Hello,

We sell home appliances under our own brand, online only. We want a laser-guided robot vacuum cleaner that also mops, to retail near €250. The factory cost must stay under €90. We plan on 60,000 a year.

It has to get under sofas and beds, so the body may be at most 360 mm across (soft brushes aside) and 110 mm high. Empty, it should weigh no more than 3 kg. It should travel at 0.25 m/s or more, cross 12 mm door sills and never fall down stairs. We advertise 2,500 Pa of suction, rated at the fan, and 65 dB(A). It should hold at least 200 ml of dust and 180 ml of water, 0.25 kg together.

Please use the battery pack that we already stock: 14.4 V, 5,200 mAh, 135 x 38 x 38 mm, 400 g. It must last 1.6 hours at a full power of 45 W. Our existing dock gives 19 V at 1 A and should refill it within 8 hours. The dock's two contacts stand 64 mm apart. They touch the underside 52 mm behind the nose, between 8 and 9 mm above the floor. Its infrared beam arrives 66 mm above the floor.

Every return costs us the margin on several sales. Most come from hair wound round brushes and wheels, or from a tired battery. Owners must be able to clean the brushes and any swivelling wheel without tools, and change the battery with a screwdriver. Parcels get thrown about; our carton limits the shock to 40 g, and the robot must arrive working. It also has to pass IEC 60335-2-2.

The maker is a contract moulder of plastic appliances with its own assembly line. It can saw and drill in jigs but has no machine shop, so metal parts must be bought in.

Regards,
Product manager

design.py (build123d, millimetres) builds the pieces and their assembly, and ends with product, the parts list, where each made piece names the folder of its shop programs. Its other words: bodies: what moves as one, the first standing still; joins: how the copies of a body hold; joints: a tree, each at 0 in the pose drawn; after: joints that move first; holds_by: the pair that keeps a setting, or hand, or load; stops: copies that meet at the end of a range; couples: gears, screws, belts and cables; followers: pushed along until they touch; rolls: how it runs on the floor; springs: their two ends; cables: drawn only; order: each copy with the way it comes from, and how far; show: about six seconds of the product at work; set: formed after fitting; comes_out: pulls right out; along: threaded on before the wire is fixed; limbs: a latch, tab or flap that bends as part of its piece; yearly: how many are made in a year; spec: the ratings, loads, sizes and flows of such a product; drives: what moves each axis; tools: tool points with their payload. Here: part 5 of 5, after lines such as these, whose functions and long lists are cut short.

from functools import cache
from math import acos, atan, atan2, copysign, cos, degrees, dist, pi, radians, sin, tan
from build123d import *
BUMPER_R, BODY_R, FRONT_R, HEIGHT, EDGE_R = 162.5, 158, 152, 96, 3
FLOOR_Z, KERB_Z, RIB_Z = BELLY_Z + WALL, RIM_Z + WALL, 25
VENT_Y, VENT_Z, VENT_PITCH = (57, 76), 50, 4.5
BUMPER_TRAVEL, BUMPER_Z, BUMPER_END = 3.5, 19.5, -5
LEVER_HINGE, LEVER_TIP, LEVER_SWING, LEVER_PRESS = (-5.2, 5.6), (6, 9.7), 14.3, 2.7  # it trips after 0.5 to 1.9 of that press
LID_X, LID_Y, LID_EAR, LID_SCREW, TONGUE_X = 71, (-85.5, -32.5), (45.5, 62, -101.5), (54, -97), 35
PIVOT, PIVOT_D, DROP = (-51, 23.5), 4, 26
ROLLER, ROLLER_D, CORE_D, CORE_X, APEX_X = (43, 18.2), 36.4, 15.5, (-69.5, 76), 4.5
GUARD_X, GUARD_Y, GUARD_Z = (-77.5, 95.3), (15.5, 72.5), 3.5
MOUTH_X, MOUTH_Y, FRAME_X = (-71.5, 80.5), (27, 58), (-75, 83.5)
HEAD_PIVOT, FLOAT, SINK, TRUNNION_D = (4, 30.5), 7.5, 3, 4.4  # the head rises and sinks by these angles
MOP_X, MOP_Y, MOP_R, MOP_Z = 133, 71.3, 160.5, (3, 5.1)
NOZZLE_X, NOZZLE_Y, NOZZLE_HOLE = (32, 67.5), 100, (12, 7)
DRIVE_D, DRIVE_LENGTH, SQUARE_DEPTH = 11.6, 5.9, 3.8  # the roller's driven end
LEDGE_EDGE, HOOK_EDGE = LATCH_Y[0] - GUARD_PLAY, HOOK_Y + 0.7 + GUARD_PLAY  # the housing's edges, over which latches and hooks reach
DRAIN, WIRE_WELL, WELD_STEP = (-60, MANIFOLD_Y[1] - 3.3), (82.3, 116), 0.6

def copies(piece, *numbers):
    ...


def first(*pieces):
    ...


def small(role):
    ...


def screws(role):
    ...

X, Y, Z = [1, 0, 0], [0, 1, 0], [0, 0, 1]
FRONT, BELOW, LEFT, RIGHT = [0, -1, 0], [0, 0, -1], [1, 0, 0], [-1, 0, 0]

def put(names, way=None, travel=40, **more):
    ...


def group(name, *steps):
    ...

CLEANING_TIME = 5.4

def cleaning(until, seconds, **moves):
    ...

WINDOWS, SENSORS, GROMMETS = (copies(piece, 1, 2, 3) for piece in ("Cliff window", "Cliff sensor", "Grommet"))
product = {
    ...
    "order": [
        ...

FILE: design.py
        group("box", put("Box-1"), put("Inlet flap-1", path=[[0, 6, 0], [0, 0, 55]]), put("@water feed", BELOW, 50), put("Pump cover-1", BELOW, 15), put(small("pump"), BELOW, 15), put("Tank plug-1", BELOW, 15),
              put("Box contacts-1", path=[[0, 4, 0], [0, 0, 15]]), put("Latch spring-1", Z, 25), put("Box latch-1", Z, 25), put("Tank lid-1", Z, 15), put("Fill cap-1", Z, 10),
              put("@filter", Z, 25), put("@dust lid", Z, 15)),
        put("Chassis-1"),
        put(copies("Charging pad", 1, 2), BELOW, 15), put(WINDOWS, Z), put(SENSORS, Z), put(first("Power switch", "Wall sensor"), Z),
        *[put([f"Microswitch-{n}", f"Microswitch lever-{n}"], Z) for n in (3, 4)], put(copies("Switch screw", 1, 2), Z), put(copies("Bumper spring", 1, 2), Z),
        *[put([f"Gearmotor-{n}", f"Gearmotor shaft-{n}"], Z, 70) for n in (1, 2)], put(screws("gearmotors"), Z),
        put("@brush head", Z, 80), put("Neck seat-1", Y, 15), put("Inner deck-1", Z, 70), put(screws("deck"), Z, 60),
        put(["Microswitch-5", "Microswitch lever-5"], Z), put("Switch screw-3", Z),
        put(first("Duct gasket", "Bay contacts"), FRONT, 10), put(first("Inlet gasket", "Outlet gasket"), Y, 10),
        # The grommets are squeezed through the fan's ears
        group("fan", put(first("Fan", "Fan impeller")), put(GROMMETS, in_place="threaded"), put(copies("Sleeve", 1, 2, 3), Z, 10), put("Fan gasket-1", Z, 10)),
        put("@fan", Z), put(copies("Long screw", 1, 2, 3), Z), put(first("Wadding", "Speaker", "Aerial"), Z), put("Exhaust duct-1", Z), put(screws("exhaust"), Z),
        put("Intake duct-1", Z), put(screws("intake"), Z), put("@board", Z), put(small("board"), Z), put(first("Scanner", "Scanner head"), Z), put(screws("scanner"), Z),
        put("@left wheel module", Z, 80), put("@right wheel module", Z, 80), put(screws("wheels"), Z, 60),
        put("@box", Y, 100), put("@top", Z, 80), put(screws("shell"), BELOW), put("@bumper", FRONT, 170), put("Bumper strip-1", BELOW, 30), put(small("strip"), BELOW),
        put(first("Left wheel cover", "Right wheel cover"), BELOW), put(small("wheel covers"), BELOW),
        put("Battery pad-1", BELOW, 60), put("Battery-1", BELOW, 60), put("Battery coupler-1", BELOW, 20),
        put("Battery cover-1", [0, -0.94, -0.34], 30, turn={"at": [0, LID_Y[1], FLOOR_Z], "axis": X, "angle": 20}), put(small("battery"), BELOW),
        put("@caster", BELOW), put("@roller", path=[[SQUARE_DEPTH + 0.1, 0, 0], [0, 0, -50]]),
        put("@guard", path=[[0, -1.1, 0], [0, 0, -40]], turn={"at": [0, HOOK_EDGE, FLOOR_Z], "axis": X, "angle": 12}), put("@left brush", BELOW), put("@right brush", BELOW), put("Mop plate-1", BELOW, 15),
    ],
    "show": [
        cleaning(1, 1, roll=0, **{"inlet flap": 60}),
        cleaning(3, 2, roll=300, **{"brush head": FLOAT}),
        cleaning(3.4, 0.4, roll=304, bumper=BUMPER_TRAVEL, turret=LEVER_PRESS, **{"brush head": 0}),
        cleaning(CLEANING_TIME, 2, roll=100, bumper=0, turret=0, **{"caster swivel": 180}),
        {"move": {"left suspension": DROP, "right suspension": DROP, "inlet flap": 0}, "seconds": 0.8},
    ],
    "spec": {
        "size": [2 * BUMPER_R, None, HEIGHT], "grams": 2700, "volts": 14.4, "watts": 45, "run_hours": 1.6,
        "flows": [{"of": "air", "in": [APEX_X + 20, MOUTH_Y[0] + 2, GUARD_Z + 1], "out": [136, sum(VENT_Y) / 2, VENT_Z + 2 * VENT_PITCH + 1.3], "open": {"inlet flap": 60}},
                  {"of": "water", "in": [*DRAIN, FLOOR_Z + 1], "out": [NOZZLE_X[0], NOZZLE_Y, MOP_Z[1]], "bore": 1}],
    },
}
